I visited the buyer, a specialist maker that sells through dealers. They want a quadcopter camera drone that carries a spool of optical fibre in a pod, with a take-off stand. Their customers inspect mine galleries, large culverts and steelworks, where radio video drops out. Commands and picture run through the fibre.

- Volume: 3,000 a year.
- Propellers: 15-inch with 6 mm bore, which dealers stock. Supply: lithium-ion, 21.6 V nominal, to suit their chargers.
- Hover: 950 W, for 0.4 hours, with a quarter of the charge left.
- Payload: the loaded pod, 1.5 kg. The bought spool is 115 mm across and 240 mm long. Its fibre has a 10 mm plug at each end and must not bend tighter than 7.5 mm radius. One end leaves through a 12 mm square boss on the spool's rear face, 50 mm off centre.
- Mass: 8 kg at most with the stand. Full thrust: at least twice the weight.
- Storage: ready to fly on a shelf 950 mm square. One person lifts it by the body.
- On the stand, blade tips at least 120 mm above the ground.
- It lands away from the stand, on level ground, at up to 3 g.
- It cruises leaning about 15 degrees forward. The camera is set by hand from straight ahead to at least 25 degrees up.
- Whoever handles it can lock the motors by hand. A broken lead must keep stopped motors locked.
- The spool is changed on site without tools or splicing.
- A dealer replaces a bent rotor arm with hand tools and a soldering iron, from as few stock numbers as possible.
- Sun, dust, 0 to 40 °C. It stays out of rain.
- Factory cost: 700 euros at most, without packs and spool.

# The design

**What the rotors must lift**

I start at the mass limit. 8 kg is 78 N, or 19.6 N a rotor. Twice that is 39 N, so I design every arm for 40 N at the motor. The second case is a landing at 3 g. At the 6.8 kg I expect in the air, that is about 200 N on whatever touches first.

A 15-inch disc has 0.114 m². At 16.7 N its ideal hover power is 130 W. If 55 % of the battery's power ends up as that, four rotors take about 950 W. Two 21.6 V, 12.6 Ah packs hold 544 Wh. 0.4 hours uses 380 Wh and leaves 30 %. Larger packs would add weight and break the 950 W.

**Where the pod and packs go**

The pod hangs under the frame, lengthwise. On top, the fibre would have to cross the rotor discs. Underneath, the outlet lies more than 160 mm below the blades. I slope the pod 15 degrees to the frame, tail low, so that it lies level at the cruising lean.

The packs could sit on the deck or beside the pod. On the deck their centres would be 124 mm higher, which raises the whole centre of mass by 124 × 2.68 / 6.8 = 49 mm. That is bad for landing. So they hang on two shelves between the front and rear arms, with under 2 mm between pack and pod tube at the tightest place.

The motors stand 452 mm apart across and 402 mm along. With 381 mm propellers that leaves 21 mm between front and rear discs, and 833 × 783 mm over all. This fits the shelf, so the arms need no folding joints.

**Flat arms, one pattern**

A folded 2 mm arm would be stiffer for its weight, but its flanges would make left and right arms. A flat one can be turned over, so one stock number serves all four corners. Carbon plate would save mass that I don't need to save, and the cost aim rules it out.

The arm is 6 mm 7075-T6, 17 mm wide, growing to 33 mm at the root. The weakest section is at the outer shelf screw, 145 mm from the motor: 40 × 145 / 88 mm³ = 66 MPa. Tripled by the tapped hole it is 200 MPa, and 83 in hover, against about 500 at yield and 160 in fatigue. Strength is ample, and 7075 springs back from a knock that would leave a softer alloy bent. Stiffness is the weak side. Taken as 17 mm wide throughout, the tip rises 40 × 217³ / (3 × 71,000 × 306) = 6.3 mm at full thrust. The wider root brings that to about 5 mm. That stays open: the arm's natural frequency has to be worked out, and the arm made thicker if it meets rotor speed or flight control.

Two 3 mm plates of 5052 clamp the roots, with two M4 bolts and one M3 screw an arm. A deck on eight 30 mm standoffs closes the bay. All five outlines are laser-cut and tumbled. Blanking dies would have to be repaid over only 3,000 sets a year.

**Motors and supply**

In hover each motor turns at about 4,600 rpm (482 rad/s). If 80 % of its 237 W reaches the shaft, the torque is 0.39 N m. Twice the weight needs about 6,500 rpm and 0.78 N m. I buy a 4115-class outrunner of 380 rpm/V. At 0.025 N m/A it gives 0.6 N m steady at 24 A and 0.9 N m peak at 36 A. The propeller sits straight on the bell, without a reducer. The motor's two 6 × 15 × 5 mm bearings carry the shaft, and a screw and washer under it take the thrust. The speed controller is rated 80 A a channel.

Hover draws 44 A and the peak is about 145 A, shared by two 90 A plugs. The sockets sit in the rear saddle, where the packs' leads reach them from behind. Their leads are tied to a tray and rise through a rubber-lined slot, 19 × 56 mm, which also passes the sockets. So controller, leads and sockets are soldered on the bench. Motor leads lie on the arms under two wraps of tape.

**A stand that lets go, and feet that stay**

With the pod level, the frame leans 15 degrees nose down on the stand. The front tips then drop 101 mm below the frame's centre, while the blades stand 47 mm above the arms. I set the centre 191.5 mm high: 191.5 − 101 + 47 = 137 mm under the lowest tip.

The stand is a Y of bars with two posts under the front arms, hooked in front of them, and a V trough at the rear. The hooks are open behind, so the nose swings up freely. About 29 N from the front rotors rocks the aircraft level on its foot, and it rises from there. Nothing has to be released.

For landing I weigh fixed legs against feet on the pod. Legs add mass and give loose fibre something to catch on. The rear foot is part of the pod's collar, 116 mm wide. In a level touch-down the tail's shoulder clears the ground by 11 mm, and the aircraft then settles forward. On a plain round rim I estimate that it would go over at about 11 degrees of roll. With rotors still turning that is too little, so the pod's front rim has a foot of its own, as wide and as deep as the collar's. I put the centre of mass about 142 mm above the ground, so the aircraft goes over at arctan (58 / 142) = 22 degrees. The front foot adds 10 g. On the stand it hangs 14 mm above the ground, ahead of the bars. Both feet stand on a flat plate while the pod's glue sets, which lines them up.

**Changing the spool**

The pod is a polycarbonate tube, 120 × 2 mm, which leaves 0.5 mm round the spool. A rim and a collar are glued on. The front cap turns by four finger notches and squeezes a foam ring on the spool by 1.7 mm. The tail comes off with two thumb screws. The old spool is then pushed out forwards. Both plugs pass 14 mm openings, so nothing is spliced. The fibre leaves over a polished aluminium trumpet of 15 mm radius, twice what it needs.

**Mouldings, camera and lock-out**

Ten plastic parts are injection-moulded. If a mould averages 8,000 euros, ten cost 27 euros an aircraft in the first year, which printing can't match at this number. Eight of them are ASA, which stands the sun. The two pod saddles, which pass the landing load to the frame, are PA6-GF30. Moulding asks for draft, even walls of about 2 to 3.5 mm and cored bosses.

The camera is a bought 19 mm unit between two cheeks. Sprung screws hold its tilt, and wedges stop it at 0 and 30 degrees. The optical converter has its own box at the tail. On top of the deck is a latching button with two contacts. One clears the latch that lets the motor signals through. The other must be closed before the latch can be set again, so a broken loop keeps stopped motors locked. In flight a broken loop only warns the pilot.

**Assembly and service**

Arms and plates are bolted first, then standoffs, shelves and saddles. Motors, the soldered supply set, boards, camera and link box follow, then the deck with the stop button in it. The button's lead is folded back over the capacitor, so the deck can be held about 90 mm up while the plug goes in or out. Pod, packs and propellers come last. To replace an arm, a dealer takes off the pod, the pack, the deck with the button's plug, the tapes, the root and shelf screws and the motor, and unsolders three leads if the motor goes too.

**Check against the brief**

- Propellers, 21.6 V: met. Spool fit: 0.5 mm all round, not yet shown with tolerances; the tube needs a least bore on its drawing.
- Hover power, 0.4 hours and reserve: 950 W and 30 % left by calculation; to be tested, also at 0 °C.
- Payload: the 1.5 kg pod is in the mass and thrust sums; met.
- Mass: 6.97 kg with stand, of 8; met.
- Thrust: 16.7 × (7,000 / 4,600)² = 39 N a rotor, 2.3 times the weight. It takes the motors' peak torque, so it is for short bursts; to be tested.
- Storage: 833 × 783 mm, on 950; met.
- Lifting by the body: 67 × 117 / (4 × 73.5) = 27 MPa in the deck, or twice that on one edge, against about 160 at yield; met.
- Tips on the stand: 137 mm at the lowest point, for 120; met.
- Landing at 3 g: to be tested, after feet, glue and saddles are worked out for 100 N at each end of a foot. It wants level ground and no sideways drift.
- Camera: 0 to 30 degrees; met. The front discs come within about 20 degrees of straight ahead, so a wide lens will see blades in its upper corners, and at full tilt the top edge of its housing. This isn't settled: the lens must be narrower or the camera further forward, and I have to ask the buyer.
- Motor lock: to be tested. The button is for handling with the rotors at rest. On the link box it would lie within 50 mm of a rear disc, and the hand could pass under a blade that isn't locked yet. So it stands on top of the deck, between flight controller and capacitor, √(226² + 156²) − 190.5 = 84 mm from the nearest disc. The signal leads there are laid round it.
- Fibre bend: 15 mm radius at the outlet, against 7.5; met up to square to the pod. Pulled further forward, the fibre meets a 0.5 mm edge, so the trumpet's lip must be rolled back. Spool change: met, with no tool and no splice.
- Arm replacement: met, one arm for all corners.
- Sun, dust, temperature: to be tested.
- Cost: not costed; quotes must be set against the 700 euros. Flat laser-cut plates, one arm pattern, moulded plastics and bought motors and boards serve it.

Two more weak spots remain. The arms are springy. And with one pack plugged in, the shrouded pins of the other socket are live. Metal across them could burn someone, so each socket has an insulating cap on a short tether, which comes off only for its own plug and goes back on when that is pulled. With the plug in, the cap is parked on the side of the rear saddle. If whoever changes the packs keeps to that, the pins are bare only while a plug is being changed. The hazard remains until a blocking diode in each socket's lead, not in the model yet, keeps free pins dead.

design.py (build123d, millimetres) builds the pieces and their assembly, and ends with product, the parts list, where each made piece names the folder of its shop programs. Its other words: bodies: what moves as one, the first standing still; joins: how the copies of a body hold; joints: a tree, each at 0 in the pose drawn; holds_by: the pair that keeps a setting, or hand, or load; lifts_off: kept on by its weight, or free to be pulled out; stops: copies that meet at the end of a range; cables: drawn only; order: each copy with the way it comes from, and how far; show: about six seconds of the product at work; comes_out: pulls right out; in_place: wound, tied or threaded where it sits; yearly: how many are made in a year; spec: the ratings, loads, sizes and flows of such a product; turn: leaves its place by turning; lead: screwed in along its way; drives: what moves each axis; tools: tool points with their payload; balances: it walks, flies, swims or balances. Part 1 of 3:

FILE: design.py
"""Fibre-linked 15-inch camera quadcopter, standing nose down in its take-off stand."""

import math

from build123d import *


UP = (Align.CENTER, Align.CENTER, Align.MIN)
DOWN = (Align.CENTER, Align.CENTER, Align.MAX)
CORNERS = [(1, -1), (-1, -1), (-1, 1), (1, 1)]  # front left, front right, rear right, rear left
SIDES = (1, -1)

# Fastener holes
CLEAR_M2, CLEAR_M3, CLEAR_M4 = 2.4, 3.4, 4.5
SINK_M3 = 6.72  # ISO 10642 head
INSERT_D, INSERT_LONG, INSERT_SHORT, INSERT_SPARE = 4, 6, 4, 1.2  # M3 heat-set inserts

# Mouldings
DRAFT, SLIM_DRAFT, SHUT_DRAFT = 1, 0.5, 4  # degrees: as a rule, on faces that show or fit, and where the mould shuts on itself
BOSS_D, RIB_T, CORNER_R, ROOT_R, PLAY = 8, 1.5, 1.2, 0.8, 0.3

# Airframe: x to the aircraft's left, y aft, z up from the top of the arms
NOSE_DOWN, FRAME_HEIGHT = 15, 191.5
AIR = Pos(0, 0, FRAME_HEIGHT) * Rot(NOSE_DOWN, 0, 0)
MOTOR_X, MOTOR_Y = 226, 201
PLATE_T, BAY_H = 3, 30
DECK_Z = PLATE_T + BAY_H
HOUSING_H = BAY_H - 0.4  # the deck bears on its spacers alone

# Arm: stations run from the motor's axis toward the root
ARM_T, ARM_ANGLE, ARM_W, ARM_ROOT_W = 6, 35, 17, 33
ARM_FLARE, ARM_ROOT = 140, 262
ARM_BOLTS = [(232, 0), (254, -8)]
ARM_SPACER = (253, 3)
SHELF_SCREWS = (145, 190)
PAD_LOBE_R, PAD_RELIEF, PAD_NOSE, PAD_BLEND = 5, 12, 38, 15
HORN_L, HORN_TIP_R, HORN_ROOT_W = 37, 4.5, 21
MOTOR_HOLES = 25  # motor base: four M3 on a 25 mm square
TAPES, TAPE_W, TAPE_T = (106, 176), 18, 0.3

# Centre plates and deck
BODY_W, NOSE_Y, NOSE_R, TAIL_Y = 66, -122, 8, 172
EAR_X, EAR_FROM, EAR_TO, WAIST_Y = 48.5, 57, 80, 40
LOWER_NOTCH = (16, 73)  # room for the front saddle
STACK = 30.5  # board stack: M3 on a 30.5 mm square
LOWER_WINDOW = (42, 70)
LEAD_SLOT, LEAD_SLOT_R, LEAD_SLOT_Y = (19, 56), 4, 6  # passes the battery sockets on their leads
TIE_Y, TIE_X, TIE_W, TIE_T = 80, 9.5, 3.6, 1
DECK_W, DECK_L = 68, 244
DECK_WINDOW_W, DECK_WINDOWS = 19, [(-105, -66), (-23, 23), (62, 78), (90, 102)]
END_SPACER = (26.5, 116)
SPACER_D, SPACER_EDGE, SPACER_THREAD = 6, 0.3, 10  # M3 standoff
DECK_PAD, DECK_PAD_R, DECK_PAD_X, DECK_PAD_Y = (24, 25, 3), 1.5, 22, (-91.5, -29, 29, 91.5)

# Shelves and batteries
SHELF_IN, SHELF_OUT = 51.5, 126
SHELF_Z = -ARM_T - PLATE_T
WINDOW_X, WINDOW_W, WINDOW_L = 88, 34, 108
SHELF_SLOT_Y, SHELF_SLOT_L, SHELF_SLOT_R = 80.5, 15, 6
BATTERY = (66, 160, 73.5)  # 3 x 3 x 2 cells of 21.4 x 70.2, bus strips and foam in a shrink sleeve
BATTERY_R, BATTERY_SLANT = (7, 10, 4), 5  # corners above, below outside and below inside, where the main lead runs under the sleeve and deepens the pack
BATTERY_END, BATTERY_END_ROUND = 14, (11, 6)  # the sleeve draws in over the foam at each end: along, then from the sides, and from above and below
WRAP_LIP, CELL_PITCH, FLUTE_R, FLUTE_DEPTH = 1.2, 21.4, 14, 0.8
BATTERY_X = 94.5
BATTERY_PAD, BATTERY_PAD_R, BATTERY_PAD_X = (60, 142), 2, 94
BATTERY_PAD_T = 2
XH_BODY, XH_POLES, XH_PITCH, XH_DROP = (18.2, 4.1, 7.5), 7, 2.5, 26  # JST XHP-7 balance plug, parked on the pack's rear end
BATTERY_TOP = SHELF_Z - BATTERY_PAD_T
STRAP_T, BATTERY_STRAP_W, BATTERY_STRAP_Y = 1.2, 25, 5.5

# Motor, heights from its pad
BELL_D, CAN_T, CAN_FROM, CAN_TO, BELL_RIM, PROP_SEAT = 48, 1.4, 7, 27, 29.5, 35
STATOR_D, STATOR_BORE, STATOR_FROM, STATOR_H, SLOTS, POLES = 41, 18, 9.5, 15, 12, 14
TOOTH_W, YOKE_D, SHOE_D, AIR_GAP = 3, 23, 38.6, 0.3
BEARING, BEARING_SPLIT, BEARINGS_Z = (6, 15, 5), 8.9, (2.5, 22)  # 696
BASE_H, SHAFT_D, SHAFT_TOP, SPOKES = 5, 6, 57.5, 6
SPOKE_W, FORK_AT, FORK_ANGLE, FORK_W = 3, 14.5, 32, 1.6  # each spoke forks toward the rim
CAN_SEAM, SLEEVE_FROM, SLEEVE_TO, SLEEVE_Z = 25.5, 19, 46, 2.3

# Propeller: radius, leading edge (ahead, high), trailing edge (ahead, high), thickness; the first rows flare into the hub
HUB_D, HUB_H, BLADES = 24, 13, 3
BLADE = [(4, 11, 7.5, -11, 1.5, 8), (13, 10, 11, -8, 1, 7), (22, 11, 14, -8, 1.5, 5.5), (36, 13, 16, -13, 1.5, 4.5), (55, 14, 16.5, -18, 3.5, 3.6),
         (80, 15, 17, -17.5, 6.5, 3), (110, 13, 16.5, -16, 9.5, 2.5), (140, 10, 16, -15, 11.5, 2), (165, 5, 15.5, -14, 12.5, 1.6),
         (180, 1, 15.3, -14, 13.2, 1.3), (190, -2.5, 15.2, -13.5, 13.6, 1)]
BLADE_ANGLES = (-96, -84, 83, 98)
WASHER_T = 1.6

# Camera and its housing
HOUSING_W, HOUSING_L, HOUSING_WALL = 64, 32, 2
HOUSING_WINDOW, HOUSING_RECESS, HOUSING_BEVEL = (51, 24), 10, 0.8
HOUSING_SCREWS, HOUSING_BOSS_H = [(s * 22, -99) for s in SIDES], 7
CHEEK_IN, CHEEK_OUT = 10.5, 13
WEDGE_W, DRIVER_HOLE, PLUG_NOTCH = 2.5, 6, (10, 4)
WAVE_T, CAMERA_THREAD = 0.5, 5
CAMERA_W, CAMERA_BACK, CAMERA_FRONT, LENS_D, LENS_FRONT = 19, 7, 4, 14, 15  # micro camera: 19 mm, M2 in the sides
PIVOT_Y, PIVOT_Z, TILT, TILT_MOST = -105, 15.5, 15, 30
CAMERA = AIR * Pos(0, PIVOT_Y, PIVOT_Z) * Rot(-TILT, 0, 0)

# Board stack
INSULATOR, INSULATOR_R = (58, 82, 0.5), 4
TRIM_T, TRIM_LIP = 0.8, 1.2
INSULATOR_SLOT, INSULATOR_SLOT_R = [v + 3 for v in LEAD_SLOT], 1.5
BOARD_T, GROMMET_H, GROMMET_HOLE, STACK_NUT_H, STACK_SPACER_H = 1.6, 7, 4, 2.4, 3
STACK_WASHER, INSULATOR_HOLE = (7, 3.2, 0.5), 8  # ISO 7089 M3
STACK_NUT_Z = PLATE_T + STACK_WASHER[2]
GROMMETS_Z = (STACK_NUT_Z + STACK_NUT_H, STACK_NUT_Z + STACK_NUT_H + GROMMET_H + STACK_SPACER_H)
ESC_Z, FC_Z = (z + (GROMMET_H - BOARD_T) / 2 for z in GROMMETS_Z)
ESC_W, ESC_FRONT, ESC_REAR = 58, -31, 34
PHASE_X, PHASE_Y = 26.5, (8, 15, 22)
SUPPLY_PAD, SUPPLY_PAD_AT, SUPPLY_Y = (7, 15), (6, 25), (27, 21)  # 5 mm between plus and minus
FC_W, FC_L, FC_R = 46, 62, 3
GH_PITCH, GH_DEPTH, GH_H, GH_PLUG_OUT, GH_INSET = 1.25, 4, 4.2, 3, 0.75  # JST GH, side entry
FC_SOCKETS = {8: (-6, -1), 3: (9, -1), 6: (5, 1), 4: (-6, 1)}  # poles: x, and the edge that it faces
CAPACITOR_D, CAPACITOR_L, CAPACITOR_Y = 18, 35, 57

# Link box
BOX_W, BOX_L, BOX_Y, BOX_WALL, FLOOR_T = 96, 82, 139, 2, 2.5
BOX_SCREWS = [(s * 39, y) for y in (-31, 9) for s in SIDES]
FOOT_SCREWS = [(s * 27.5, 165) for s in SIDES]
VENT, VENT_PITCH, VENTS, VENT_Y = (24, 3), 7, 4, 7
BOX_PORT, BOX_PORT_X, BOX_PORT_Z = (24, 6), -2, 21
CONVERTER, CONVERTER_AT, CONVERTER_EARS, CONVERTER_EAR_T, BOSS_H = (42, 38, 13), (4, 19), 50, 1.5, 4
FIBRE_PORT_Z, FIBRE_PORT_D, FIBRE_NOSE = 6.5, 8, 9  # FC: M8 x 0.75; its thread stands outside the box
BUTTON_Y, BUTTON_D, BUTTON_OUT = 45, 8.5, 8  # the stop button stands on the deck, clear of the rotors
BUTTON_BODY, BUTTON_FLANGE = (8, 16), (10.5, 1)  # panel switch: M8 x 0.75
BUTTON_STEM_D, BUTTON_TAGS = 6, (-2.5, 0, 2.5)
BOX = AIR * Pos(0, BOX_Y, PLATE_T)
CONVERTER_Z = FLOOR_T + BOSS_H

# Pod: z runs aft from its front, y up
POD_FRONT, POD_DROP = -120, 100
POD = Plane((0, POD_FRONT, FRAME_HEIGHT - POD_DROP), x_dir=(-1, 0, 0), z_dir=(0, 1, 0)).location
TUBE_D, TUBE_WALL, TUBE_FROM, TUBE_L = 120, 2, 12, 240
TUBE_TO = TUBE_FROM + TUBE_L
RIM_D, RIM_L, RIM_EDGE, GLUE_GAP = 128, 20, 0.8, 0.6
THREAD_CORE, THREAD_DEPTH, THREAD_PITCH = 118, 1, 3
CAP_FROM, CAP_T, NOTCH_R, NOTCH_AT, NOTCH_EDGE = 1, 9, 13.5, 59, 0.8
CAP_CONE, CAP_VENT_D, CAP_VENT_AT, CAP_VENT_ANGLE = 2, 2.5, 48, 222
CAP_FACE_T, CAP_WALL, CAP_RINGS = 3, 2.5, (31.5, 36, 40.5)
CUSHION, CUSHION_Z = (84, 60, 6), 7.7
SPOOL_D, SPOOL_FROM, SPOOL_BORE, SPOOL_WALL = 115, 12, 84, 1.5
SPOOL_FACE, SPOOL_POCKET_R, SPOOL_POCKET_ANGLES = 5, (45, 55), (8, 50)  # two pockets in its front; angles below the level
SPOOL_BOSS, PIGTAIL_R = (12, 12, 7), 50  # the pigtail's boss keys the spool
FC_PLUG_D, PLUG_WAY = 10, 14  # tail and eyelet pass the FC plugs of the fibre's two ends
COLLAR_D, COLLAR_BORE, COLLAR_T, COLLAR_WALL, COLLAR_KEY = 126, 100, 3, 2.5, (8, 3)
FOOT_W, FOOT_DROP, FOOT_RIBS, FOOT_NOTCH = 116, 76, (25, 54), (4.4, 8)  # collar and rim each run down into a foot with a round toe
TOE_R = COLLAR_T / 2
TAIL_SOCKET, TAIL_WALL, TAIL_SCREW_Z, TAIL_FLAT, OUTLET_D = 12, 2.5, -5.5, 62.4, 34
TAIL_INSERT_X = TUBE_D / 2 + 0.1
TAIL_FROM = TUBE_TO + COLLAR_T + TAIL_SOCKET
TAIL_L = (COLLAR_D - OUTLET_D) / 2
EYELET_D, EYELET_NECK_D, EYELET_MOUTH_D, EYELET_STEM, EYELET_NECK, EYELET_RIM, EYELET_L = 24, 30, 47, 7, 8, 13, 17
EYELET_THROAT, EYELET_R, EYELET_EDGE = PLUG_WAY, 15, 0.5  # twice the 7.5 mm radius that G.657.A2 fibre needs
SADDLE_W, SADDLE_L, SADDLE_HEAD_W, SADDLE_WALL, LINER_T = 28, 28, 46, 2.5, 0.5
SADDLE_PLAY = 0.5  # to the rim and to the collar
SADDLES_Z = (RIM_L + 2.5, TUBE_TO - TAIL_SOCKET - SADDLE_L - SADDLE_PLAY)
FRONT_SADDLE_Y, REAR_SADDLE_Y, HEAD_T, HEAD_FLOOR_Y = (-105.4, -75), (92, 119), 3.5, 108  # their heads, along the main plate
FRONT_SADDLE_SCREWS = [(x, y) for x in (-9.5, 9.5) for y in (-100.5, -79.5)]
REAR_SADDLE_SCREWS = [(x, y) for x in (-14, 14) for y in (97, 114)]
POD_STRAP_W, TUNNEL_Y, TUNNEL_H = 20, 63, 2.5
XT_BODY, XT_POLES, XT_SCREWS, XT_FLANGE, XT_FLANGE_T = (10, 21, 16), 11, 31, (13, 38), 3  # XT90 panel socket
XT_Y, XT_WALL = (96.5, 83), 3  # for the left and the right pack
XT_PIN_D, XT_CUP_D, XT_CUP, XT_PLUG_IN, XT_PLUG_OUT = 4.5, 6, 5, 11, 18
XT_CONTACTS = [(0, s * XT_POLES / 2, 0) for s in SIDES]
XT_CAP_T, XT_CAP_Y, TETHER_RING = 4, 92, (6.4, 3.2, 0.8)  # the sockets' caps, parked on the rear saddle's sides
XT_Z = SADDLES_Z[1] + SADDLE_L - XT_WALL - XT_FLANGE_T
TRAY_W, TRAY_T, TRAY_L, TRAY_TIE = 16.5, 2.5, 32, 26  # the supply leads are tied down on it
TRAY_Y = XT_Y[1] - XT_FLANGE[0] / 2 - 1

# Stand
STAND_Y, STAND_ANGLE, STAND_REACH = -49.5, 30, 157.5
BAR_W, BAR_H, POST_W, POST_LEAN, POST_GUSSET = 20, 10, 21, 3, 8
HOOK_T, HOOK_FROM, HOOK_TOP = 8, 135, 160
FACET_AT, WEB_AT = 16, (30, 14)  # the centre of the Y: along a front bar to its facet, and along front and rear bar to the web between them
STAND_PLAY = 0.7  # at the hooks
HOOK_LAND, HOOK_FLARE = 4, 6  # lead-in: straight height, then degrees
STAND_WALL, STAND_RIB, BAR_RIBS, POST_RIBS = 3, 1.8, (45, 85, 125), (20, 42, 64, 86, 108, 130)  # the bars are open below, the posts behind
REST_W, REST_T, REST_TOP, REST_VEE, REST_KEY = 98, 24, 21, 40, 3  # a trough for the pod's foot; its flanks lean by REST_VEE degrees
REST_Y, REST_H = POD_FRONT + TUBE_TO + TOE_R, FRAME_HEIGHT - POD_DROP - FOOT_DROP  # the toe's axis

# Leads
MOTOR_LEAD_D, MOTOR_LEAD_PITCH, BATTERY_LEAD_D, SIGNAL_D = 3.4, 3.5, 5.5, 0.9
SUPPLY_BEND, BALANCE_LEAD_D = 20, 1.2


# ---------------------------------------------------------------- helpers

def along_arm(s, t=0.0, sx=1, sy=1):
    """Airframe x and y of the point s along an arm and t toward its outer edge."""
    c, n = math.cos(math.radians(ARM_ANGLE)), math.sin(math.radians(ARM_ANGLE))
    return sx * (MOTOR_X - s * c - t * n), sy * (MOTOR_Y - s * n + t * c)


def arm_half(s):
    return ARM_W / 2 + (ARM_ROOT_W - ARM_W) / 2 * max(s - ARM_FLARE, 0) / (ARM_ROOT - ARM_FLARE)


def arm_place(sx, sy, z=0.0, turned_over=False):
    """On a motor's axis, with x along its arm; turned over, so that y points to the outer edge on every arm."""
    a, b = Vector(*along_arm(0, 0, sx, sy), z), Vector(*along_arm(1, 0, sx, sy), z)
    return Plane(a, x_dir=b - a, z_dir=(0, 0, -sx * sy if turned_over else 1)).location


def square(side, other=None):
    return [(sx * side / 2, sy * (other or side) / 2) for sx, sy in CORNERS]


def both_halves(points):
    """An outline from its half at positive x, listed front to rear."""
    return points + [(-x, y) for x, y in reversed(points)]


def band(circles, more=0.0):
    """The face inside a taut band round circles (x, y, r), listed anticlockwise."""
    rings = [(Vector(x, y), r + more) for x, y, r in circles]
    outward = []
    for (a, ra), (b, rb) in zip(rings, rings[1:] + rings[:1]):
        run = b - a
        outward.append(run.normalized().rotate(Axis.Z, -math.degrees(math.acos((ra - rb) / run.length))))
    edges = []
    for k, (centre, r) in enumerate(rings):
        before, after, (following, rf) = outward[k - 1], outward[k], rings[(k + 1) % len(rings)]
        turn = math.degrees(math.atan2(before.cross(after).Z, before.dot(after))) % 360
        if r > 0 and 0.01 < turn < 359.99:
            edges.append(Edge.make_three_point_arc(centre + before * r, centre + before.rotate(Axis.Z, turn / 2) * r, centre + after * r))
        edges.append(Edge.make_line(centre + after * r, following + after * rf))
    return Face(Wire(edges))


def strap(circles, thickness, width):
    """A closed band about z, centred on z = 0."""
    with BuildPart() as part:
        with BuildSketch():
            add(band(circles, thickness))
            add(band(circles), mode=Mode.SUBTRACT)
        extrude(amount=width / 2, both=True)
    return part.part


def turned(profile):
    """A body of revolution about z, from points (r, z); a third number rounds that corner."""
    with BuildPart() as part:
        with BuildSketch(Plane.XZ) as section:
            Polygon(*[p[:2] for p in profile], align=None)
            for r, z, radius in (p for p in profile if len(p) > 2):
                fillet(section.vertices().sort_by_distance((r, z, 0))[0], radius)
        revolve(axis=Axis.Z)
    return part.part


def ring(outer, inner, height, z=0.0):
    return turned([(inner / 2, z), (outer / 2, z), (outer / 2, z + height), (inner / 2, z + height)])


def slope(degrees):
    return math.tan(math.radians(degrees))


def boss(height):
    """Round an insert, from its face at z = 0 down; it widens toward its root."""
    return turned([(0, 0), (BOSS_D / 2, 0), (BOSS_D / 2 + height * slope(DRAFT), -height), (0, -height)])


def insert_hole(length, depth=0):
    """The seat of a heat-set insert, from z = 0 down, with a lead-in; a slimmer pin cores a tall boss on to depth."""
    seat = length + INSERT_SPARE
    mouth, low = (INSERT_D / 2 + (length / 3 - z) * slope(SLIM_DRAFT) for z in (0.3, seat))
    floor = [(low - 0.2, -seat), (low - 0.2 - (depth - seat) * slope(DRAFT), -depth), (0, -depth)] if depth > seat + 1 else [(0, -seat)]
    return turned([(0, 0.1), (INSERT_D / 2 + 0.4, 0.1), (mouth, -0.3), (low, -seat), *floor])


MOTOR_SCREWS = square(MOTOR_HOLES)
STACK_SCREWS = square(STACK)
ROOT_BOLTS = [along_arm(*bolt, *c) for c in CORNERS for bolt in ARM_BOLTS]
MID_SPACERS = [along_arm(*ARM_SPACER, *c) for c in CORNERS]
END_SPACERS = [(sx * END_SPACER[0], sy * END_SPACER[1]) for sx, sy in CORNERS]
SPACERS = MID_SPACERS + END_SPACERS
SADDLE_SCREWS = FRONT_SADDLE_SCREWS + REAR_SADDLE_SCREWS


# ---------------------------------------------------------------- frame

def make_arm():
    """Flat plate with a motor pad and guard horn; two arms lie the other way up."""
    with BuildPart() as arm:
        with BuildSketch() as outline:
            edge = [(0, ARM_W / 2), (ARM_FLARE, ARM_W / 2), (ARM_ROOT, ARM_ROOT_W / 2)]
            Polygon(*[(s, -t) for s, t in edge], *reversed(edge), align=None)
            add(band([(PAD_NOSE, 0, 0), *[(x, y, PAD_LOBE_R) for x, y in reversed(MOTOR_SCREWS)]]))
            add(band([(0, 0, HORN_ROOT_W / 2), (HORN_TIP_R - HORN_L, 0, HORN_TIP_R)]))
            fillet([v for v in outline.vertices() if 0 < v.X < PAD_NOSE and abs(abs(v.Y) - ARM_W / 2) < 0.01], PAD_BLEND)
            fillet([v for v in outline.vertices() if abs(v.X + MOTOR_HOLES / 2 + PAD_LOBE_R) < 0.01 and abs(v.Y) < HORN_ROOT_W / 2], 3)
            fillet([v for v in outline.vertices() if v.X > ARM_ROOT - 1], 2)
            Circle(PAD_RELIEF / 2, mode=Mode.SUBTRACT)
        extrude(amount=ARM_T / 2, both=True)
        with Locations(*MOTOR_SCREWS, ARM_SPACER):
            Hole(CLEAR_M3 / 2)
        with Locations(*ARM_BOLTS):
            Hole(CLEAR_M4 / 2)
        with Locations(*[(s, 0) for s in SHELF_SCREWS]):
            Hole(3 / 2)  # tapped M3
    return arm.part


def make_main_plate():
    """Lies on the arms and carries camera, boards, link box and saddles."""
    side = BODY_W / 2
    ear = [(side, WAIST_Y + 2), (EAR_X, EAR_FROM + 3), (EAR_X, EAR_TO - 1), (side, EAR_TO + 6)]
    with BuildPart() as plate:
        with BuildSketch() as outline:
            Polygon(*both_halves([(side, NOSE_Y), *[(x, -y) for x, y in reversed(ear)], *ear, (side, TAIL_Y)]), align=None)
            fillet([v for v in outline.vertices() if NOSE_Y + 1 < v.Y < TAIL_Y - 1], 3)
            fillet([v for v in outline.vertices() if not NOSE_Y + 1 < v.Y < TAIL_Y - 1], NOSE_R)
            with Locations((0, LEAD_SLOT_Y)):
                RectangleRounded(*LEAD_SLOT, LEAD_SLOT_R, mode=Mode.SUBTRACT)
            with Locations((0, BOX_Y + VENT_Y)):
                RectangleRounded(44, 34, 6, mode=Mode.SUBTRACT)  # air for the link box
            with Locations(*[(s * TIE_X, TIE_Y) for s in SIDES]):
                RectangleRounded(3, 6, 1, mode=Mode.SUBTRACT)
        extrude(amount=PLATE_T)
        with Locations(*ROOT_BOLTS):
            Hole(CLEAR_M4 / 2)
        with Locations(*SPACERS, *STACK_SCREWS, *HOUSING_SCREWS, *FOOT_SCREWS):
            Hole(CLEAR_M3 / 2)
        with Locations(*[(x, y, PLATE_T) for x, y in SADDLE_SCREWS]):
            CounterSinkHole(CLEAR_M3 / 2, SINK_M3 / 2, counter_sink_angle=90)
    return plate.part


def make_lower_plate():
    """Root doubler under the arms; its window lets a driver reach the stack screws."""
    end = [(BODY_W / 2, WAIST_Y), (EAR_X, EAR_FROM), (EAR_X, EAR_TO), (LOWER_NOTCH[0] + 10, EAR_TO), LOWER_NOTCH]
    with BuildPart() as plate:
        with BuildSketch() as outline:
            Polygon(*both_halves([*[(x, -y) for x, y in reversed(end)], *end]), align=None)
            fillet(outline.vertices(), 3)
            RectangleRounded(*LOWER_WINDOW, 8, mode=Mode.SUBTRACT)
        extrude(amount=PLATE_T)
        with Locations(*ROOT_BOLTS):
            Hole(CLEAR_M4 / 2)
        with Locations(*MID_SPACERS):
            Hole(CLEAR_M3 / 2)
    return plate.part


def make_top_deck():
    with BuildPart() as deck:
        with BuildSketch() as outline:
            Rectangle(DECK_W, DECK_L)
            fillet(outline.vertices().group_by(Axis.Y)[0], NOSE_R + 1)
            fillet(outline.vertices().group_by(Axis.Y)[-1], NOSE_R - 1)
            for front, rear in DECK_WINDOWS:
                with Locations((0, (front + rear) / 2)):
                    RectangleRounded(DECK_WINDOW_W, rear - front, 2, mode=Mode.SUBTRACT)
        extrude(amount=PLATE_T)
        with Locations(*[(x, y, PLATE_T) for x, y in SPACERS]):
            CounterSinkHole(CLEAR_M3 / 2, SINK_M3 / 2, counter_sink_angle=90)
        with Locations((0, BUTTON_Y)):  # stop button
            Hole((BUTTON_BODY[0] + PLAY) / 2)
    return deck.part


def make_shelf():
    """Ties a front arm to a rear one and carries a battery; its ends lie flush with the arms."""
    def edge_at(x, station):
        (x0, y0), (x1, y1) = along_arm(ARM_FLARE, ARM_W / 2), along_arm(station, arm_half(station))
        return x, y0 + (y1 - y0) * (x - x0) / (x1 - x0)

    end = [edge_at(SHELF_OUT, 0), along_arm(ARM_FLARE, ARM_W / 2), edge_at(SHELF_IN, ARM_ROOT)]
    near, far = TAPES[1] - TAPE_W / 2 - 1, TAPES[1] + TAPE_W / 2 + 1
    tape_way = [(near, -arm_half(near)), (far, -arm_half(far)), (far, -arm_half(far) - 9), (near, -arm_half(near) - 14)]
    with BuildPart() as shelf:
        with BuildSketch() as outline:
            Polygon(*end, *[(x, -y) for x, y in reversed(end)], align=None)
            fillet([v for v in outline.vertices() if not SHELF_IN + 1 < v.X < SHELF_OUT - 1], 2)
            with Locations((WINDOW_X, 0)):
                RectangleRounded(WINDOW_W, WINDOW_L, 3, mode=Mode.SUBTRACT)
            for sy in SIDES:
                with Locations((WINDOW_X, sy * SHELF_SLOT_Y)):
                    RectangleRounded(WINDOW_W, SHELF_SLOT_L, SHELF_SLOT_R, mode=Mode.SUBTRACT)
                Polygon(*[along_arm(s, t, 1, sy) for s, t in tape_way[::sy]], align=None, mode=Mode.SUBTRACT)
            corners = [Vector(*along_arm(s, t, 1, sy)) for s, t in tape_way[:2] for sy in SIDES]
            fillet([v for v in outline.vertices() if min((Vector(v) - c).length for c in corners) < 0.01], 0.8)
        extrude(amount=PLATE_T)
        with Locations(*[along_arm(s, 0, 1, sy) for s in SHELF_SCREWS for sy in SIDES]):
            Hole(CLEAR_M3 / 2)
    return shelf.part


def make_deck_pad():
    with BuildPart() as pad:
        with BuildSketch():
            RectangleRounded(*DECK_PAD[:2], DECK_PAD_R)
        extrude(amount=DECK_PAD[2])
    return pad.part


def make_battery_pad():
    """Anti-slip pad, self-adhesive on top and alike at both ends; open where the shelf has its window."""
    with BuildPart() as pad:
        with BuildSketch():
            with Locations((BATTERY_PAD_X, 0)):
                RectangleRounded(*BATTERY_PAD, BATTERY_PAD_R)
            with Locations((WINDOW_X, 0)):
                RectangleRounded(WINDOW_W, WINDOW_L, BATTERY_PAD_R, mode=Mode.SUBTRACT)
        extrude(amount=BATTERY_PAD_T)
    return pad.part


INSULATOR_CUTOUT = both_halves([
    (INSULATOR_SLOT[0] / 2, LEAD_SLOT_Y - INSULATOR_SLOT[1] / 2),
    *[(x, sy * STACK / 2 + s * INSULATOR_HOLE / 2) for sy in (-1, 1) for s in (-1, 1) for x in (INSULATOR_SLOT[0] / 2, (STACK + INSULATOR_HOLE) / 2)[::-s]],
    (INSULATOR_SLOT[0] / 2, LEAD_SLOT_Y + INSULATOR_SLOT[1] / 2)])


def make_insulator():
    """Self-adhesive; keeps the speed controller and its leads off the main plate, and clears the edge trim and the stack's washers."""
    with BuildPart() as sheet:
        with BuildSketch():
            RectangleRounded(*INSULATOR[:2], INSULATOR_R)
        extrude(amount=INSULATOR[2])
        with BuildSketch() as cutout:
            Polygon(*INSULATOR_CUTOUT, align=None)
            fillet(cutout.vertices(), INSULATOR_SLOT_R)
        extrude(amount=INSULATOR[2], mode=Mode.SUBTRACT)
    return sheet.part


# ---------------------------------------------------------------- housings

def side_lights():
    """The two blind recesses beside the lens."""
    with BuildPart() as lights:
        with BuildSketch(Plane.XZ.offset(-NOSE_Y)):
            with Locations(*[(s * (CHEEK_OUT + HOUSING_WINDOW[0] / 2) / 2, BAY_H / 2) for s in SIDES]):
                Rectangle(HOUSING_WINDOW[0] / 2 - CHEEK_OUT, HOUSING_WINDOW[1])
        extrude(amount=-HOUSING_RECESS, taper=DRAFT)
        fillet([e for e in lights.edges() if e.center().Y > NOSE_Y + 1], ROOT_R)
    return lights.part


def plug_notch():
    """The way for the camera's plug and lead through the housing's rear wall."""
    with BuildPart() as notch:
        with BuildSketch(Plane.XY.offset(PLUG_NOTCH[1])):
            with Locations((0, NOSE_Y + HOUSING_L)):
                Rectangle(PLUG_NOTCH[0], 3 * HOUSING_WALL)
        extrude(amount=HOUSING_H - PLUG_NOTCH[1], taper=-SHUT_DRAFT)
    return notch.part


def make_camera_housing():
    """A tray, open under the deck and screwed to the nose from below; the two front spacers pass through it. z = 0 is the main plate's top."""
    pivot, front, rear = PIVOT_Z - PLATE_T, NOSE_Y + HOUSING_WALL, NOSE_Y + HOUSING_L - HOUSING_WALL
    inner, cheek, back = HOUSING_W / 2 - HOUSING_WALL - 0.2, CHEEK_OUT + 0.2, NOSE_Y + HOUSING_RECESS
    top, sill = Plane.XY.offset(HOUSING_H), (BAY_H - HOUSING_WINDOW[1]) / 2
    with BuildPart() as bay:  # the camera's; it opens to the front under a lintel
        with BuildSketch(top) as outline:
            with Locations((0, rear)):
                Rectangle(2 * CHEEK_IN + 0.4, HOUSING_L, align=(Align.CENTER, Align.MAX))
            fillet(outline.vertices().group_by(Axis.Y)[-1], CORNER_R)
        extrude(amount=sill - HOUSING_H, taper=SLIM_DRAFT)
        with Locations((0, front, BAY_H - sill)):
            Box(HOUSING_W, HOUSING_L, BAY_H, align=(Align.CENTER, Align.MAX, Align.MIN), mode=Mode.SUBTRACT)
    with BuildPart() as fittings:  # on each cheek
        with BuildSketch(Plane.YZ.offset(CHEEK_IN + 1)):  # a wedge stops the tilt at both ends
            toe, knee = PIVOT_Y + CAMERA_BACK, pivot - CAMERA_BACK * slope(TILT_MOST / 2)
            ramp = [(y, knee + (y - toe) / slope(TILT_MOST)) for y in (rear + 1, toe + (knee - sill) * slope(DRAFT))]
            Polygon((toe, sill), (rear + 1, sill), *ramp, align=None)
        extrude(amount=-WEDGE_W - 1)
        with BuildSketch(Plane.XY.offset(sill)):
            with Locations((0, rear)):
                Rectangle(2 * (CHEEK_IN - WEDGE_W), HOUSING_L)
        extrude(amount=BAY_H, taper=-DRAFT, mode=Mode.SUBTRACT)
        with BuildSketch(Plane.XY.offset(sill)):  # a pad centres the camera
            with Locations((CAMERA_W / 2, PIVOT_Y)):
                Rectangle(2, 2 * CAMERA_FRONT, align=(Align.MIN, Align.CENTER))
        extrude(amount=pivot + CAMERA_FRONT - sill, taper=SLIM_DRAFT)
        mirror(about=Plane.YZ)
    with BuildPart() as housing:
        with BuildSketch(top) as outline:
            with Locations((0, NOSE_Y + HOUSING_L / 2)):
                Rectangle(HOUSING_W, HOUSING_L)
            fillet(outline.vertices().group_by(Axis.Y)[0], NOSE_R - 2)
            fillet(outline.vertices().group_by(Axis.Y)[-1], HOUSING_WALL + CORNER_R)
        extrude(amount=-HOUSING_H, taper=SLIM_DRAFT)
        for room in (bay.part, side_lights(), plug_notch()):
            add(room, mode=Mode.SUBTRACT)
        with BuildSketch(Plane.XZ.offset(-NOSE_Y)):  # one bevelled frame runs round the three lights
            with Locations((0, BAY_H / 2)):
                Rectangle(*[v + 2 * HOUSING_BEVEL for v in HOUSING_WINDOW])
        extrude(amount=-HOUSING_BEVEL, taper=45, mode=Mode.SUBTRACT)
        with BuildSketch(top):  # side bays
            with Locations(*[(s * (cheek + inner) / 2, (back + HOUSING_WALL + rear) / 2) for s in SIDES]):
                RectangleRounded(inner - cheek, rear - back - HOUSING_WALL, CORNER_R)
        extrude(amount=HOUSING_WALL - HOUSING_H, taper=SLIM_DRAFT, mode=Mode.SUBTRACT)
        fillet(housing.edges(Select.LAST).group_by(Axis.Z)[0], ROOT_R)
        add(fittings.part)
        with Locations((0, PIVOT_Y + CAMERA_BACK, 0)):  # the camera's lower corner swings through the floor
            Box(CAMERA_W, CAMERA_BACK + CAMERA_FRONT, sill, align=(Align.CENTER, Align.MAX, Align.MIN), mode=Mode.SUBTRACT)
        with Locations((0, PIVOT_Y, pivot)):
            Cylinder(CLEAR_M2 / 2, HOUSING_W, rotation=(0, 90, 0), mode=Mode.SUBTRACT)
            with Locations(*[Rot(0, 90 * s, 0) * Pos(0, 0, CHEEK_OUT) for s in SIDES]):  # the springs' seats and the driver's way to them
                Cylinder(DRIVER_HOLE / 2, HOUSING_W / 2, align=UP, mode=Mode.SUBTRACT)
        with Locations(*[(x, y, HOUSING_BOSS_H) for x, y in HOUSING_SCREWS]):
            add(boss(HOUSING_BOSS_H - 1))
        with Locations(*[Pos(x, y, 0) * Rot(180, 0, 0) for x, y in HOUSING_SCREWS]):
            add(insert_hole(INSERT_LONG), mode=Mode.SUBTRACT)
        with Locations(*END_SPACERS[:2]):  # cored from above and below
            r, flare = (SPACER_D + PLAY) / 2, BAY_H / 2 * slope(DRAFT)
            add(turned([(0, 0), (r + flare, 0), (r, BAY_H / 2), (r + flare, BAY_H), (0, BAY_H)]), mode=Mode.SUBTRACT)
    return housing.part


BOX_SPACERS = [(x, y - BOX_Y) for x, y in END_SPACERS[2:]]
BOX_FEET = [(x, y - BOX_Y) for x, y in FOOT_SCREWS]
CONVERTER_SCREWS = [(CONVERTER_AT[0] + s * CONVERTER_EARS / 2, CONVERTER_AT[1]) for s in SIDES]


def fibre_slot():
    """With it the cover drops over the fibre receptacle."""
    x, z, r = CONVERTER_AT[0], CONVERTER_Z + FIBRE_PORT_Z, FIBRE_PORT_D / 2 + PLAY
    with BuildPart() as slot:
        with BuildSketch(Plane.XZ.offset(-BOX_L / 2)):
            add(band([(x - r - z * slope(SHUT_DRAFT), 0, 0), (x + r + z * slope(SHUT_DRAFT), 0, 0), (x, z, r)]))
        extrude(amount=BOX_WALL + 1, both=True)
    return slot.part


def make_link_box():
    """Open below and screwed to its floor; the two rear spacers pass through it."""
    ceiling, wall = HOUSING_H - BOX_WALL, BOX_W / 2 - BOX_WALL
    with BuildPart() as room:
        with BuildSketch():
            RectangleRounded(2 * wall, BOX_L - 2 * BOX_WALL, CORNER_R + 0.3)
        extrude(amount=ceiling, taper=SLIM_DRAFT)
        fillet(room.edges().group_by(Axis.Z)[-1], 1)
    with BuildPart() as box:
        with BuildSketch():
            RectangleRounded(BOX_W, BOX_L, 2.5)
        extrude(amount=HOUSING_H, taper=SLIM_DRAFT)
        chamfer(box.edges().group_by(Axis.Z)[-1], 0.5)
        add(room.part, mode=Mode.SUBTRACT)
        with Locations(*[Pos(x, y, FLOOR_T) * Rot(180, 0, 0) for x, y in BOX_SCREWS]):  # bosses, each tied to the wall by a rib
            add(boss(ceiling - FLOOR_T + 1))
        with BuildSketch(Plane.XY.offset(ceiling + 1)):
            with Locations(*[(math.copysign(wall - 1.5, x), y) for x, y in BOX_SCREWS]):
                Rectangle(5, RIB_T)
        extrude(amount=FLOOR_T - ceiling, taper=SLIM_DRAFT)
        with Locations(*[Pos(x, y, FLOOR_T) * Rot(180, 0, 0) for x, y in BOX_SCREWS]):
            add(insert_hole(INSERT_LONG, ceiling - FLOOR_T), mode=Mode.SUBTRACT)
        with Locations(*BOX_SPACERS):
            Hole(SPACER_D / 2 + PLAY)
        with BuildSketch(Plane.XZ.offset(BOX_L / 2)):  # leads to the flight controller
            with Locations((BOX_PORT_X, BOX_PORT_Z)):
                SlotOverall(*BOX_PORT)
        extrude(amount=-BOX_WALL - 1, mode=Mode.SUBTRACT)
        add(fibre_slot(), mode=Mode.SUBTRACT)
    return box.part


def make_link_box_floor():
    """Screwed to the main plate; it carries the converter on two bosses and two ribs, over its vents."""
    with BuildPart() as floor:
        with BuildSketch():
            RectangleRounded(BOX_W - 2 * BOX_WALL - 2 * PLAY, BOX_L - 2 * BOX_WALL - 2 * PLAY, 1.5)
        extrude(amount=FLOOR_T, taper=DRAFT)
        chamfer(floor.edges().group_by(Axis.Z)[-1], 0.4)
        with BuildSketch():  # a tab closes the cover's slot under the fibre receptacle
            with Locations((CONVERTER_AT[0], BOX_L / 2)):
                Rectangle(FIBRE_PORT_D + 1, BOX_WALL + 0.6, align=(Align.CENTER, Align.MAX))
        extrude(amount=CONVERTER_Z + FIBRE_PORT_Z - FIBRE_PORT_D / 2 - PLAY, taper=DRAFT)
        with BuildSketch(Plane.XY.offset(FLOOR_T)):
            with Locations(*[(CONVERTER_AT[0] + s * (CONVERTER[0] / 2 - 4), CONVERTER_AT[1]) for s in SIDES]):
                Rectangle(RIB_T, CONVERTER[1] - 8)
        extrude(amount=BOSS_H, taper=DRAFT)
        with Locations(*[(x, y, CONVERTER_Z) for x, y in CONVERTER_SCREWS + BOX_FEET]):
            add(boss(BOSS_H + 1))
        with Locations(*[(x, y, CONVERTER_Z) for x, y in CONVERTER_SCREWS]):
            add(insert_hole(INSERT_SHORT), mode=Mode.SUBTRACT)
        with Locations(*[Pos(x, y, 0) * Rot(180, 0, 0) for x, y in BOX_FEET]):
            add(insert_hole(INSERT_LONG), mode=Mode.SUBTRACT)
        with BuildSketch():
            with Locations((CONVERTER_AT[0], VENT_Y)):
                with GridLocations(VENT_PITCH, 0, VENTS, 1):
                    SlotOverall(*VENT, rotation=90)
        extrude(amount=FLOOR_T, mode=Mode.SUBTRACT)
        with Locations(*BOX_SCREWS):
            Hole(CLEAR_M3 / 2)
        with Locations(*BOX_SPACERS):
            Hole(SPACER_D / 2 + PLAY)
    return floor.part


# ---------------------------------------------------------------- pod and saddles

POD_STRAP = [(0, 0, TUBE_D / 2), (SADDLE_W / 2, TUNNEL_Y, 0), (-SADDLE_W / 2, TUNNEL_Y, 0)]
POD_IN_AIR, AIR_IN_POD = AIR.inverse() * POD, POD.inverse() * AIR


def saddle_coring():
    """What is cored out of the front saddle from above, in airframe coordinates: a cross between four corner bosses, down to a floor that lies along the pod, and the inserts' holes."""
    def depth(y):
        return (POD_DROP + y * math.sin(math.radians(NOSE_DOWN)) - floor) / math.cos(math.radians(NOSE_DOWN))

    ends, floor, ((x, front), (_, rear)) = FRONT_SADDLE_Y, TUNNEL_Y + TUNNEL_H + SADDLE_WALL, FRONT_SADDLE_SCREWS[-2:]
    with BuildPart() as coring:
        with BuildSketch() as cross:
            with Locations((0, sum(ends) / 2)):
                Rectangle(2 * x - BOSS_D, ends[1] - ends[0] - 2 * SADDLE_WALL)
            with Locations((0, (front + rear) / 2)):
                Rectangle(SADDLE_W - 2 * SADDLE_WALL, rear - front - BOSS_D)
            fillet([v for v in cross.vertices() if abs(v.X) < x and front < v.Y < rear], BOSS_D / 2 - 1)
            fillet([v for v in cross.vertices() if abs(v.X) > x or not front < v.Y < rear], CORNER_R)
        extrude(amount=-depth(ends[1]), taper=DRAFT)
        split(bisect_by=Plane(POD_IN_AIR * Plane.ZX.offset(floor).location), keep=Keep.TOP)
        fillet(max((f for f in coring.faces() if f.normal_at().Z < -0.9), key=lambda f: f.area).edges(), ROOT_R)
        for x, y in FRONT_SADDLE_SCREWS:
            with Locations((x, y)):
                add(insert_hole(INSERT_LONG, depth(y) - 0.5))
    return coring.part


def strap_ways(start, length):
    """From the middle of a saddle out to both sides, for its strap; in pod coordinates."""
    with BuildPart() as ways:
        with BuildSketch(Plane.YZ.offset(start)):
            with Locations((TUNNEL_Y, 0)):
                RectangleRounded(TUNNEL_H, POD_STRAP_W + 1, 0.5, align=(Align.MIN, Align.CENTER))
        extrude(amount=length, taper=-SLIM_DRAFT)
        mirror(about=Plane.YZ)
    return ways.part


def make_front_saddle():
    """The pod's rim stops against its front face. In airframe coordinates."""
    with BuildPart() as saddle:
        with BuildSketch():
            with Locations((0, sum(FRONT_SADDLE_Y) / 2)):
                RectangleRounded(SADDLE_W, FRONT_SADDLE_Y[1] - FRONT_SADDLE_Y[0], 2)
        extrude(amount=-SADDLE_L, taper=SLIM_DRAFT)
        with Locations(POD_IN_AIR):
            Cylinder(TUBE_D / 2 + LINER_T, TUBE_L, align=UP, mode=Mode.SUBTRACT)
            with Locations((0, 0, SADDLES_Z[0] + SADDLE_L / 2)):
                add(strap_ways(0, SADDLE_W), mode=Mode.SUBTRACT)
        add(saddle_coring(), mode=Mode.SUBTRACT)
    return saddle.part


XT_SEATS = [Pos(0, y, XT_Z) * Rot(0, 0, 90) for y in XT_Y]
XT_SCREW_SEATS = [seat * Pos(0, s * XT_SCREWS / 2, XT_FLANGE_T + XT_WALL) for seat in XT_SEATS for s in SIDES]


def rear_saddle_side():
    """The rear saddle from the side, as (y, z): square to the pod up to its head, and square to the main plate from there."""
    front, rear = SADDLES_Z[1], SADDLES_Z[1] + SADDLE_L
    tops = [(AIR_IN_POD * Pos(0, y, 0)).position for y in REAR_SADDLE_Y]
    knees = [top.Y - (z - top.Z) / slope(NOSE_DOWN) for top, z in zip(tops, (front, rear))]
    return [(0, front), (knees[0], front), *[(top.Y, top.Z) for top in tops], (knees[1], rear), (0, rear)]


def make_rear_saddle(drilled=True):
    """A shell, open in front, under a head that is bolted to the main plate. The pod's collar stops against its rear face and is keyed in it. The battery sockets go in from the front, on their leads."""
    front, rear, ahead = SADDLES_Z[1], SADDLES_Z[1] + SADDLE_L, 4
    foot, head, seat, wall = SADDLE_W / 2, SADDLE_HEAD_W / 2, TUBE_D / 2 + LINER_T, SADDLE_WALL
    knee, under, (_, head_y, head_z) = TUNNEL_Y + TUNNEL_H + 1, TRAY_Y - TRAY_T - 0.4, (AIR_IN_POD * Pos(0, 0, -HEAD_T)).position
    with BuildPart() as saddle:
        with BuildSketch(Plane.XY.offset(front - ahead)) as outline:
            Polygon(*both_halves([(foot, 50), (foot, knee), (head, knee + head - foot), (head, 150)]), align=None)
            fillet([v for v in outline.vertices() if 50 < v.Y < 150], wall)
        extrude(amount=SADDLE_L + ahead, taper=SLIM_DRAFT)
        with BuildSketch(Plane.YZ):
            Polygon(*rear_saddle_side(), align=None)
        extrude(amount=SADDLE_HEAD_W, both=True, mode=Mode.INTERSECT)
        with Locations((0, 0, front)):
            Cone(seat - 0.1, seat - 0.1 + SADDLE_L * slope(SLIM_DRAFT), SADDLE_L, align=UP, mode=Mode.SUBTRACT)
        with BuildSketch(Plane.XY.offset(front)) as rooms:  # one for the strap, one for the sockets
            Polygon(*both_halves([(foot - wall, TUNNEL_Y - 0.3), (foot - wall, knee + 1), (foot - wall + under - knee - 1, under)]), align=None)
            Polygon(*both_halves([(head - wall, TRAY_Y + 0.3), (head - wall, HEAD_FLOOR_Y - wall)]), align=None)
            fillet(rooms.vertices(), CORNER_R)
        extrude(amount=SADDLE_L - XT_WALL, taper=SLIM_DRAFT, mode=Mode.SUBTRACT)
        fillet(saddle.edges(Select.LAST).group_by(Axis.Z)[-1], ROOT_R)
        with BuildSketch(Plane.XY.offset(front)):  # the shelf between them runs on as a tray for the leads
            with Locations((0, TRAY_Y - TRAY_T / 2)):
                RectangleRounded(*[v + 2 * TRAY_TIE * slope(SLIM_DRAFT) for v in (TRAY_W, TRAY_T)], 0.8)
        extrude(amount=-TRAY_L, taper=SLIM_DRAFT)
        with Locations((0, 0, front + SADDLE_L / 2)):
            add(strap_ways(foot - wall - 1, wall + 2), mode=Mode.SUBTRACT)
        for z in (front - ahead, rear):  # the nuts' room under the head
            flare, roof = (z - front) * slope(SLIM_DRAFT), head_y + (z - head_z) * slope(NOSE_DOWN)
            with BuildSketch(Plane.XY.offset(z)):
                with Locations((0, roof)):
                    RectangleRounded(2 * (head - wall - 0.5 + flare), roof - HEAD_FLOOR_Y + flare, CORNER_R, align=(Align.CENTER, Align.MAX))
        loft(ruled=True, mode=Mode.SUBTRACT)
        with Locations(*XT_SEATS):
            Box(XT_BODY[0] + 2 * PLAY, XT_BODY[1] + 2 * PLAY, SADDLE_L, align=UP, mode=Mode.SUBTRACT)
        with Locations(*XT_SCREW_SEATS):
            Cylinder(CLEAR_M3 / 2, XT_WALL, align=DOWN, mode=Mode.SUBTRACT)
        with Locations((0, knee, rear)):
            Box(COLLAR_KEY[0] + 2 * PLAY, 10, XT_WALL, align=(Align.CENTER, Align.MAX, Align.MAX), mode=Mode.SUBTRACT)
        if drilled:
            with Locations(*[AIR_IN_POD * Pos(x, y, 0) for x, y in REAR_SADDLE_SCREWS]):
                Hole(CLEAR_M3 / 2, HEAD_T + 1)
    return saddle.part


def make_pod_tube():
    with BuildPart() as tube:
        Cylinder(TUBE_D / 2, TUBE_L, align=UP)
        Hole(TUBE_D / 2 - TUBE_WALL)
    return tube.part


def thread_turns(root, crest, root_w, crest_w, starts):
    """Single turns of a right-hand trapezoid ridge about z."""
    section = Face(Wire.make_polygon([(root, 0, -root_w / 2), (crest + crest_w * slope(SHUT_DRAFT), 0, -crest_w / 2), (crest, 0, crest_w / 2), (root, 0, root_w / 2)]))
    turn = Solid.sweep(section, Wire([Edge.make_helix(THREAD_PITCH, THREAD_PITCH, root)]), is_frenet=True)
    return [Pos(0, 0, z) * turn for z in starts]


def pod_foot():
    """A flange with a round toe, ribbed toward -z and open for the tube; collar and rim have one each."""
    with BuildPart() as foot:
        with BuildSketch(Plane.YZ):
            with Locations((-FOOT_DROP / 2, TOE_R)):
                SlotCenterToCenter(FOOT_DROP, COLLAR_T)
        extrude(amount=FOOT_W / 2, both=True)
        with BuildPart(mode=Mode.PRIVATE) as ribs:
            with BuildSketch():
                with Locations(*[(s * x, -FOOT_DROP) for x in FOOT_RIBS for s in SIDES]):
                    Rectangle(COLLAR_WALL, FOOT_DROP, align=(Align.CENTER, Align.MIN))
            extrude(amount=1 - TAIL_SOCKET, taper=DRAFT)
            with BuildSketch(Plane.YZ):
                Polygon((2 - FOOT_DROP, 0), (-FOOT_DROP / 2, -TAIL_SOCKET), (0, -TAIL_SOCKET), (0, 0), align=None)
            extrude(amount=FOOT_W, both=True, mode=Mode.INTERSECT)
        add(ribs.part)
        Cylinder((TUBE_D + GLUE_GAP) / 2 + 1, 2 * TAIL_SOCKET, mode=Mode.SUBTRACT)
    return foot.part


def make_pod_rim():
    """Glued on the tube; the cap screws into its coarse thread, which is shallow enough to strip off the mould's core, and tightens on the cone behind it."""
    bore, socket, seat, home = THREAD_CORE / 2 + PLAY, (TUBE_D + GLUE_GAP) / 2, THREAD_CORE / 2 + THREAD_DEPTH - CAP_CONE, CAP_FROM + CAP_T
    with BuildPart() as rim:
        add(Pos(0, 0, COLLAR_T) * Rot(0, 180, 0) * pod_foot())  # the front foot, ribbed behind
        add(turned([(bore + 1.4, 0), (RIM_D / 2 - RIM_EDGE, 0), (RIM_D / 2, RIM_EDGE), (RIM_D / 2 - RIM_L * slope(DRAFT), RIM_L), (socket + 0.5, RIM_L), (socket, RIM_L - 0.5),
                    (socket - (RIM_L - TUBE_FROM) * slope(DRAFT), TUBE_FROM), (bore, TUBE_FROM), (bore + (TUBE_FROM - 1.2) * slope(DRAFT), 1.2)]))
        for groove in thread_turns(bore - 0.1, bore + THREAD_DEPTH, 2.7, 0.6, [THREAD_PITCH * k - 2 for k in range(4)]):
            add(groove, mode=Mode.SUBTRACT)
        add(turned([(seat, home), (seat + 3, home - 3), (seat + 3, TUBE_FROM), (seat - 0.1, TUBE_FROM)]))
    return rim.part


def finger_notch():
    home = CAP_FROM + CAP_T
    return turned([(0, CAP_FROM), (NOTCH_R + NOTCH_EDGE, CAP_FROM), (NOTCH_R, CAP_FROM + NOTCH_EDGE), (NOTCH_R - CAP_T * slope(DRAFT), home), (0, home)])

def make_pod_cap():
    """Four finger notches turn it; it presses the cushion, which lies between their walls, on the spool."""
    core, crest, home = THREAD_CORE / 2, THREAD_CORE / 2 + THREAD_DEPTH, CAP_FROM + CAP_T
    with BuildPart() as hollow:  # of its back
        with BuildSketch() as back:
            Circle(core - CAP_WALL)
            with PolarLocations(NOTCH_AT, 4):
                Circle(NOTCH_R + CAP_WALL, mode=Mode.SUBTRACT)
            fillet(back.vertices(), CORNER_R)
        extrude(amount=CAP_T - CAP_FACE_T, taper=DRAFT)
        fillet(hollow.edges().group_by(Axis.Z)[-1], ROOT_R)
    with BuildPart() as cap:
        add(turned([(0, CAP_FROM), (core - 0.2, CAP_FROM), (crest, CAP_FROM + THREAD_PITCH / 2), (crest, home - CAP_CONE), (crest - CAP_CONE, home), (0, home)]))
        for groove in thread_turns(crest + 0.1, core, 2.7, 0.6, [THREAD_PITCH * k - 3.5 for k in range(5)]):
            add(groove, mode=Mode.SUBTRACT)
        with PolarLocations(NOTCH_AT, 4):
            add(finger_notch(), mode=Mode.SUBTRACT)
        with PolarLocations(CAP_VENT_AT, 1, start_angle=CAP_VENT_ANGLE):
            Hole(CAP_VENT_D / 2)
        with Locations(Pos(0, 0, home) * Rot(180, 0, 0)):
            add(hollow.part, mode=Mode.SUBTRACT)
        for r in CAP_RINGS:  # they carry the cushion
            add(turned([(r - RIB_T / 2 - 0.1, CAP_FROM + CAP_FACE_T), (r + RIB_T / 2 + 0.1, CAP_FROM + CAP_FACE_T), (r + RIB_T / 2, CUSHION_Z), (r - RIB_T / 2, CUSHION_Z)]))
    return cap.part


def make_spool_cushion():
    """Squeezed by a quarter between cap and spool."""
    with BuildPart() as cushion:
        Cylinder(CUSHION[0] / 2, CUSHION[2], align=UP)
        Hole(CUSHION[1] / 2)
    return cushion.part


TAIL_SEATS = [Pos(0, 0, TAIL_SCREW_Z) * Rot(0, 90 * s, 0) for s in SIDES]


def make_pod_collar():
    """Glued on the tube; seats and keys the spool and carries the tail. Its foot stands in the stand's trough, and touches first in a level landing. z = 0 is the tube's end."""
    outer, socket, spigot, bore, lean = COLLAR_D / 2, (TUBE_D + GLUE_GAP) / 2, TUBE_D / 2, COLLAR_BORE / 2, TAIL_SOCKET * slope(DRAFT)
    end, seats = COLLAR_T + TAIL_SOCKET - PLAY, [Pos(0, 0, TAIL_FROM - TUBE_TO) * seat for seat in TAIL_SEATS]
    with BuildPart() as collar:
        add(pod_foot())
        with BuildSketch():  # the trough's key centres it in this notch
            half, top = FOOT_NOTCH[0] / 2, FOOT_NOTCH[1] - FOOT_DROP
            Polygon(*both_halves([(half + 5, -FOOT_DROP - 2), (half, 3 - FOOT_DROP), (half, top)]), align=None)
        extrude(amount=COLLAR_T, mode=Mode.SUBTRACT)
        add(turned([(socket + 0.5, -TAIL_SOCKET), (outer - lean, -TAIL_SOCKET), (outer, 0), (outer, COLLAR_T), (spigot, COLLAR_T, ROOT_R), (spigot - lean, end - 0.8), (spigot - 0.8, end),
                    (spigot - COLLAR_WALL + lean, end), (spigot - COLLAR_WALL, COLLAR_T, CORNER_R), (bore, COLLAR_T), (bore, 0), (socket - lean, 0), (socket, 0.5 - TAIL_SOCKET)]))
        with Locations((0, PIGTAIL_R, 0)):  # keyway for the spool's boss, with a lead-in
            Box(SPOOL_BOSS[0] + 2 * PLAY, SPOOL_BOSS[1] + 2, COLLAR_T + CORNER_R, align=UP, mode=Mode.SUBTRACT)
        chamfer([e for e in collar.edges().filter_by(Axis.Y) if abs(e.center().Z) < 0.01 and e.center().Y > 0], 1)
        with BuildSketch(Plane.XY.offset(0.5 - TAIL_SOCKET)):  # keys for the saddle in front and the tail behind
            with Locations((0, outer - 0.4)):
                Rectangle(COLLAR_KEY[0], COLLAR_KEY[1] - 0.8, align=(Align.CENTER, Align.MAX))
        extrude(amount=-COLLAR_KEY[1] - 0.5, taper=DRAFT)
        with BuildSketch(Plane.XY.offset(COLLAR_T)):
            with Locations((0, outer - 0.4)):
                Rectangle(COLLAR_KEY[0], COLLAR_KEY[1] + 0.5, align=(Align.CENTER, Align.MAX))
        extrude(amount=COLLAR_KEY[1], taper=DRAFT)
        with BuildSketch(Plane.XY.offset(COLLAR_T)):  # bosses that the tail's screws draw it against
            with Locations(*[(s * (TAIL_INSERT_X - INSERT_LONG / 2 - 0.15), 0) for s in SIDES]):
                RectangleRounded(INSERT_LONG + 0.4, BOSS_D, CORNER_R)
        extrude(amount=end - COLLAR_T - 1, taper=SLIM_DRAFT)
        with BuildSketch():  # cored from the front
            with Locations(*[(s * (spigot - 3.3), 0) for s in SIDES]):
                RectangleRounded(2.2, BOSS_D / 2, 0.8)
        extrude(amount=COLLAR_T + 2.5, taper=DRAFT, mode=Mode.SUBTRACT)
        with Locations(*[seat * Pos(0, 0, TAIL_INSERT_X) for seat in seats]):
            add(insert_hole(INSERT_LONG), mode=Mode.SUBTRACT)
    return collar.part


def tail_notch():
    """Takes the collar's key."""
    with BuildPart() as notch:
        with BuildSketch(Plane.XY.offset(-TAIL_SOCKET)):
            with Locations((0, COLLAR_D / 2)):
                Rectangle(COLLAR_KEY[0] + 3 * PLAY, 10)
        extrude(amount=COLLAR_KEY[1] + PLAY, taper=SHUT_DRAFT)
    return notch.part


def make_pod_tail():
    """Comes off with two thumb screws, so that pigtail and fibre are threaded in the hand. z = 0 is the floor of its socket."""
    outer, socket, lean = COLLAR_D / 2, (TUBE_D + GLUE_GAP) / 2, TAIL_SOCKET * slope(DRAFT)
    bore, hub, nose, inside = EYELET_D / 2 + 0.1, EYELET_STEM - 1, TAIL_L - TAIL_WALL, outer - lean - TAIL_WALL * math.sqrt(2)
    with BuildPart() as tail:
        add(turned([(socket + 0.5, -TAIL_SOCKET), (outer, -TAIL_SOCKET), (outer - lean, 0), (OUTLET_D / 2, TAIL_L), (bore, TAIL_L), (bore + hub * slope(DRAFT), TAIL_L - hub),
                    (bore + 2, TAIL_L - hub), (bore + 2.2, nose), (inside - nose, nose), (inside, 0), (socket - lean, 0), (socket, 0.5 - TAIL_SOCKET)]))
        with Locations((0, PIGTAIL_R - 2)):
            Hole(PLUG_WAY / 2)  # passes the pigtail's plug
        add(tail_notch(), mode=Mode.SUBTRACT)
        with Locations(*[place * Pos(0, 0, TAIL_FLAT) for place in TAIL_SEATS]):
            Box(2 * TAIL_SOCKET, 20, 1, align=UP, mode=Mode.SUBTRACT)
            Cylinder(CLEAR_M3 / 2, 5, align=DOWN, mode=Mode.SUBTRACT)
    return tail.part


EYELET_WAIST = EYELET_L - EYELET_R
EYELET_ENTRY = EYELET_THROAT / 2 + EYELET_R - math.sqrt(EYELET_R ** 2 - (EYELET_STEM + EYELET_WAIST) ** 2)


def make_eyelet():
    """Polished trumpet: the ground end's plug passes its throat, and the fibre may leave square to the pod. z = 0 is the tail's nose."""
    stem, neck, mouth, edge = EYELET_D / 2, EYELET_NECK_D / 2, EYELET_MOUTH_D / 2, EYELET_EDGE
    entry, lip = (EYELET_ENTRY, -EYELET_STEM), (EYELET_THROAT / 2 + EYELET_R, EYELET_L)
    with BuildPart() as eyelet:
        with BuildSketch(Plane.XZ):
            with BuildLine():
                Polyline(entry, (stem - edge, -EYELET_STEM), (stem, edge - EYELET_STEM), (stem, 0), (neck, 0), (neck, EYELET_NECK), (mouth, EYELET_RIM),
                         (mouth, EYELET_L - edge), (mouth - edge, EYELET_L), lip)
                ThreePointArc(lip, (EYELET_THROAT / 2, EYELET_WAIST), entry)
            make_face()
        revolve(axis=Axis.Z)
    return eyelet.part


# ---------------------------------------------------------------- stand

STAND_BASE = Pos(0, STAND_Y, 0) * Rot(0, 0, 90)
BAR = Rot(0, 0, -90 - STAND_ANGLE)  # the left leg: x outward from the stand's centre, y to its back
ARM_SEAT = (STAND_BASE * BAR).inverse() * AIR * arm_place(1, -1, SHELF_Z)


def post_edge(z, inset=0.0):
    """x of the post's inner and outer side at the height z."""
    outer = STAND_REACH - POST_LEAN * z / HOOK_TOP
    return outer - POST_W + inset, outer - inset


def post_side(inset=0.0, back=BAR_W / 2):
    """Post and hook from the side, as (y, z); the front is one face with the bar's."""
    half, root, ledge = BAR_W / 2 - inset, HOOK_FROM + inset / 2, HOOK_FROM + HOOK_T + inset / 2
    knee = root * slope(SLIM_DRAFT) - half
    return [(-half, 0), (back, 0), (back - HOOK_TOP * slope(SLIM_DRAFT), HOOK_TOP), (knee - HOOK_T - 0.2 + (HOOK_TOP - ledge) * slope(DRAFT), HOOK_TOP), (knee - HOOK_T - 0.2, ledge), (knee, root)]


def post_body(front, side):
    """What lies within an outline from the front, as (x, z), and one from the side, as (y, z)."""
    with BuildPart() as body:
        with BuildSketch(Plane.XZ):
            Polygon(*front, align=None)
        extrude(amount=STAND_REACH, both=True)
        with BuildSketch(Plane.YZ):
            Polygon(*side, align=None)
        extrude(amount=2 * STAND_REACH, mode=Mode.INTERSECT)
    return body.part
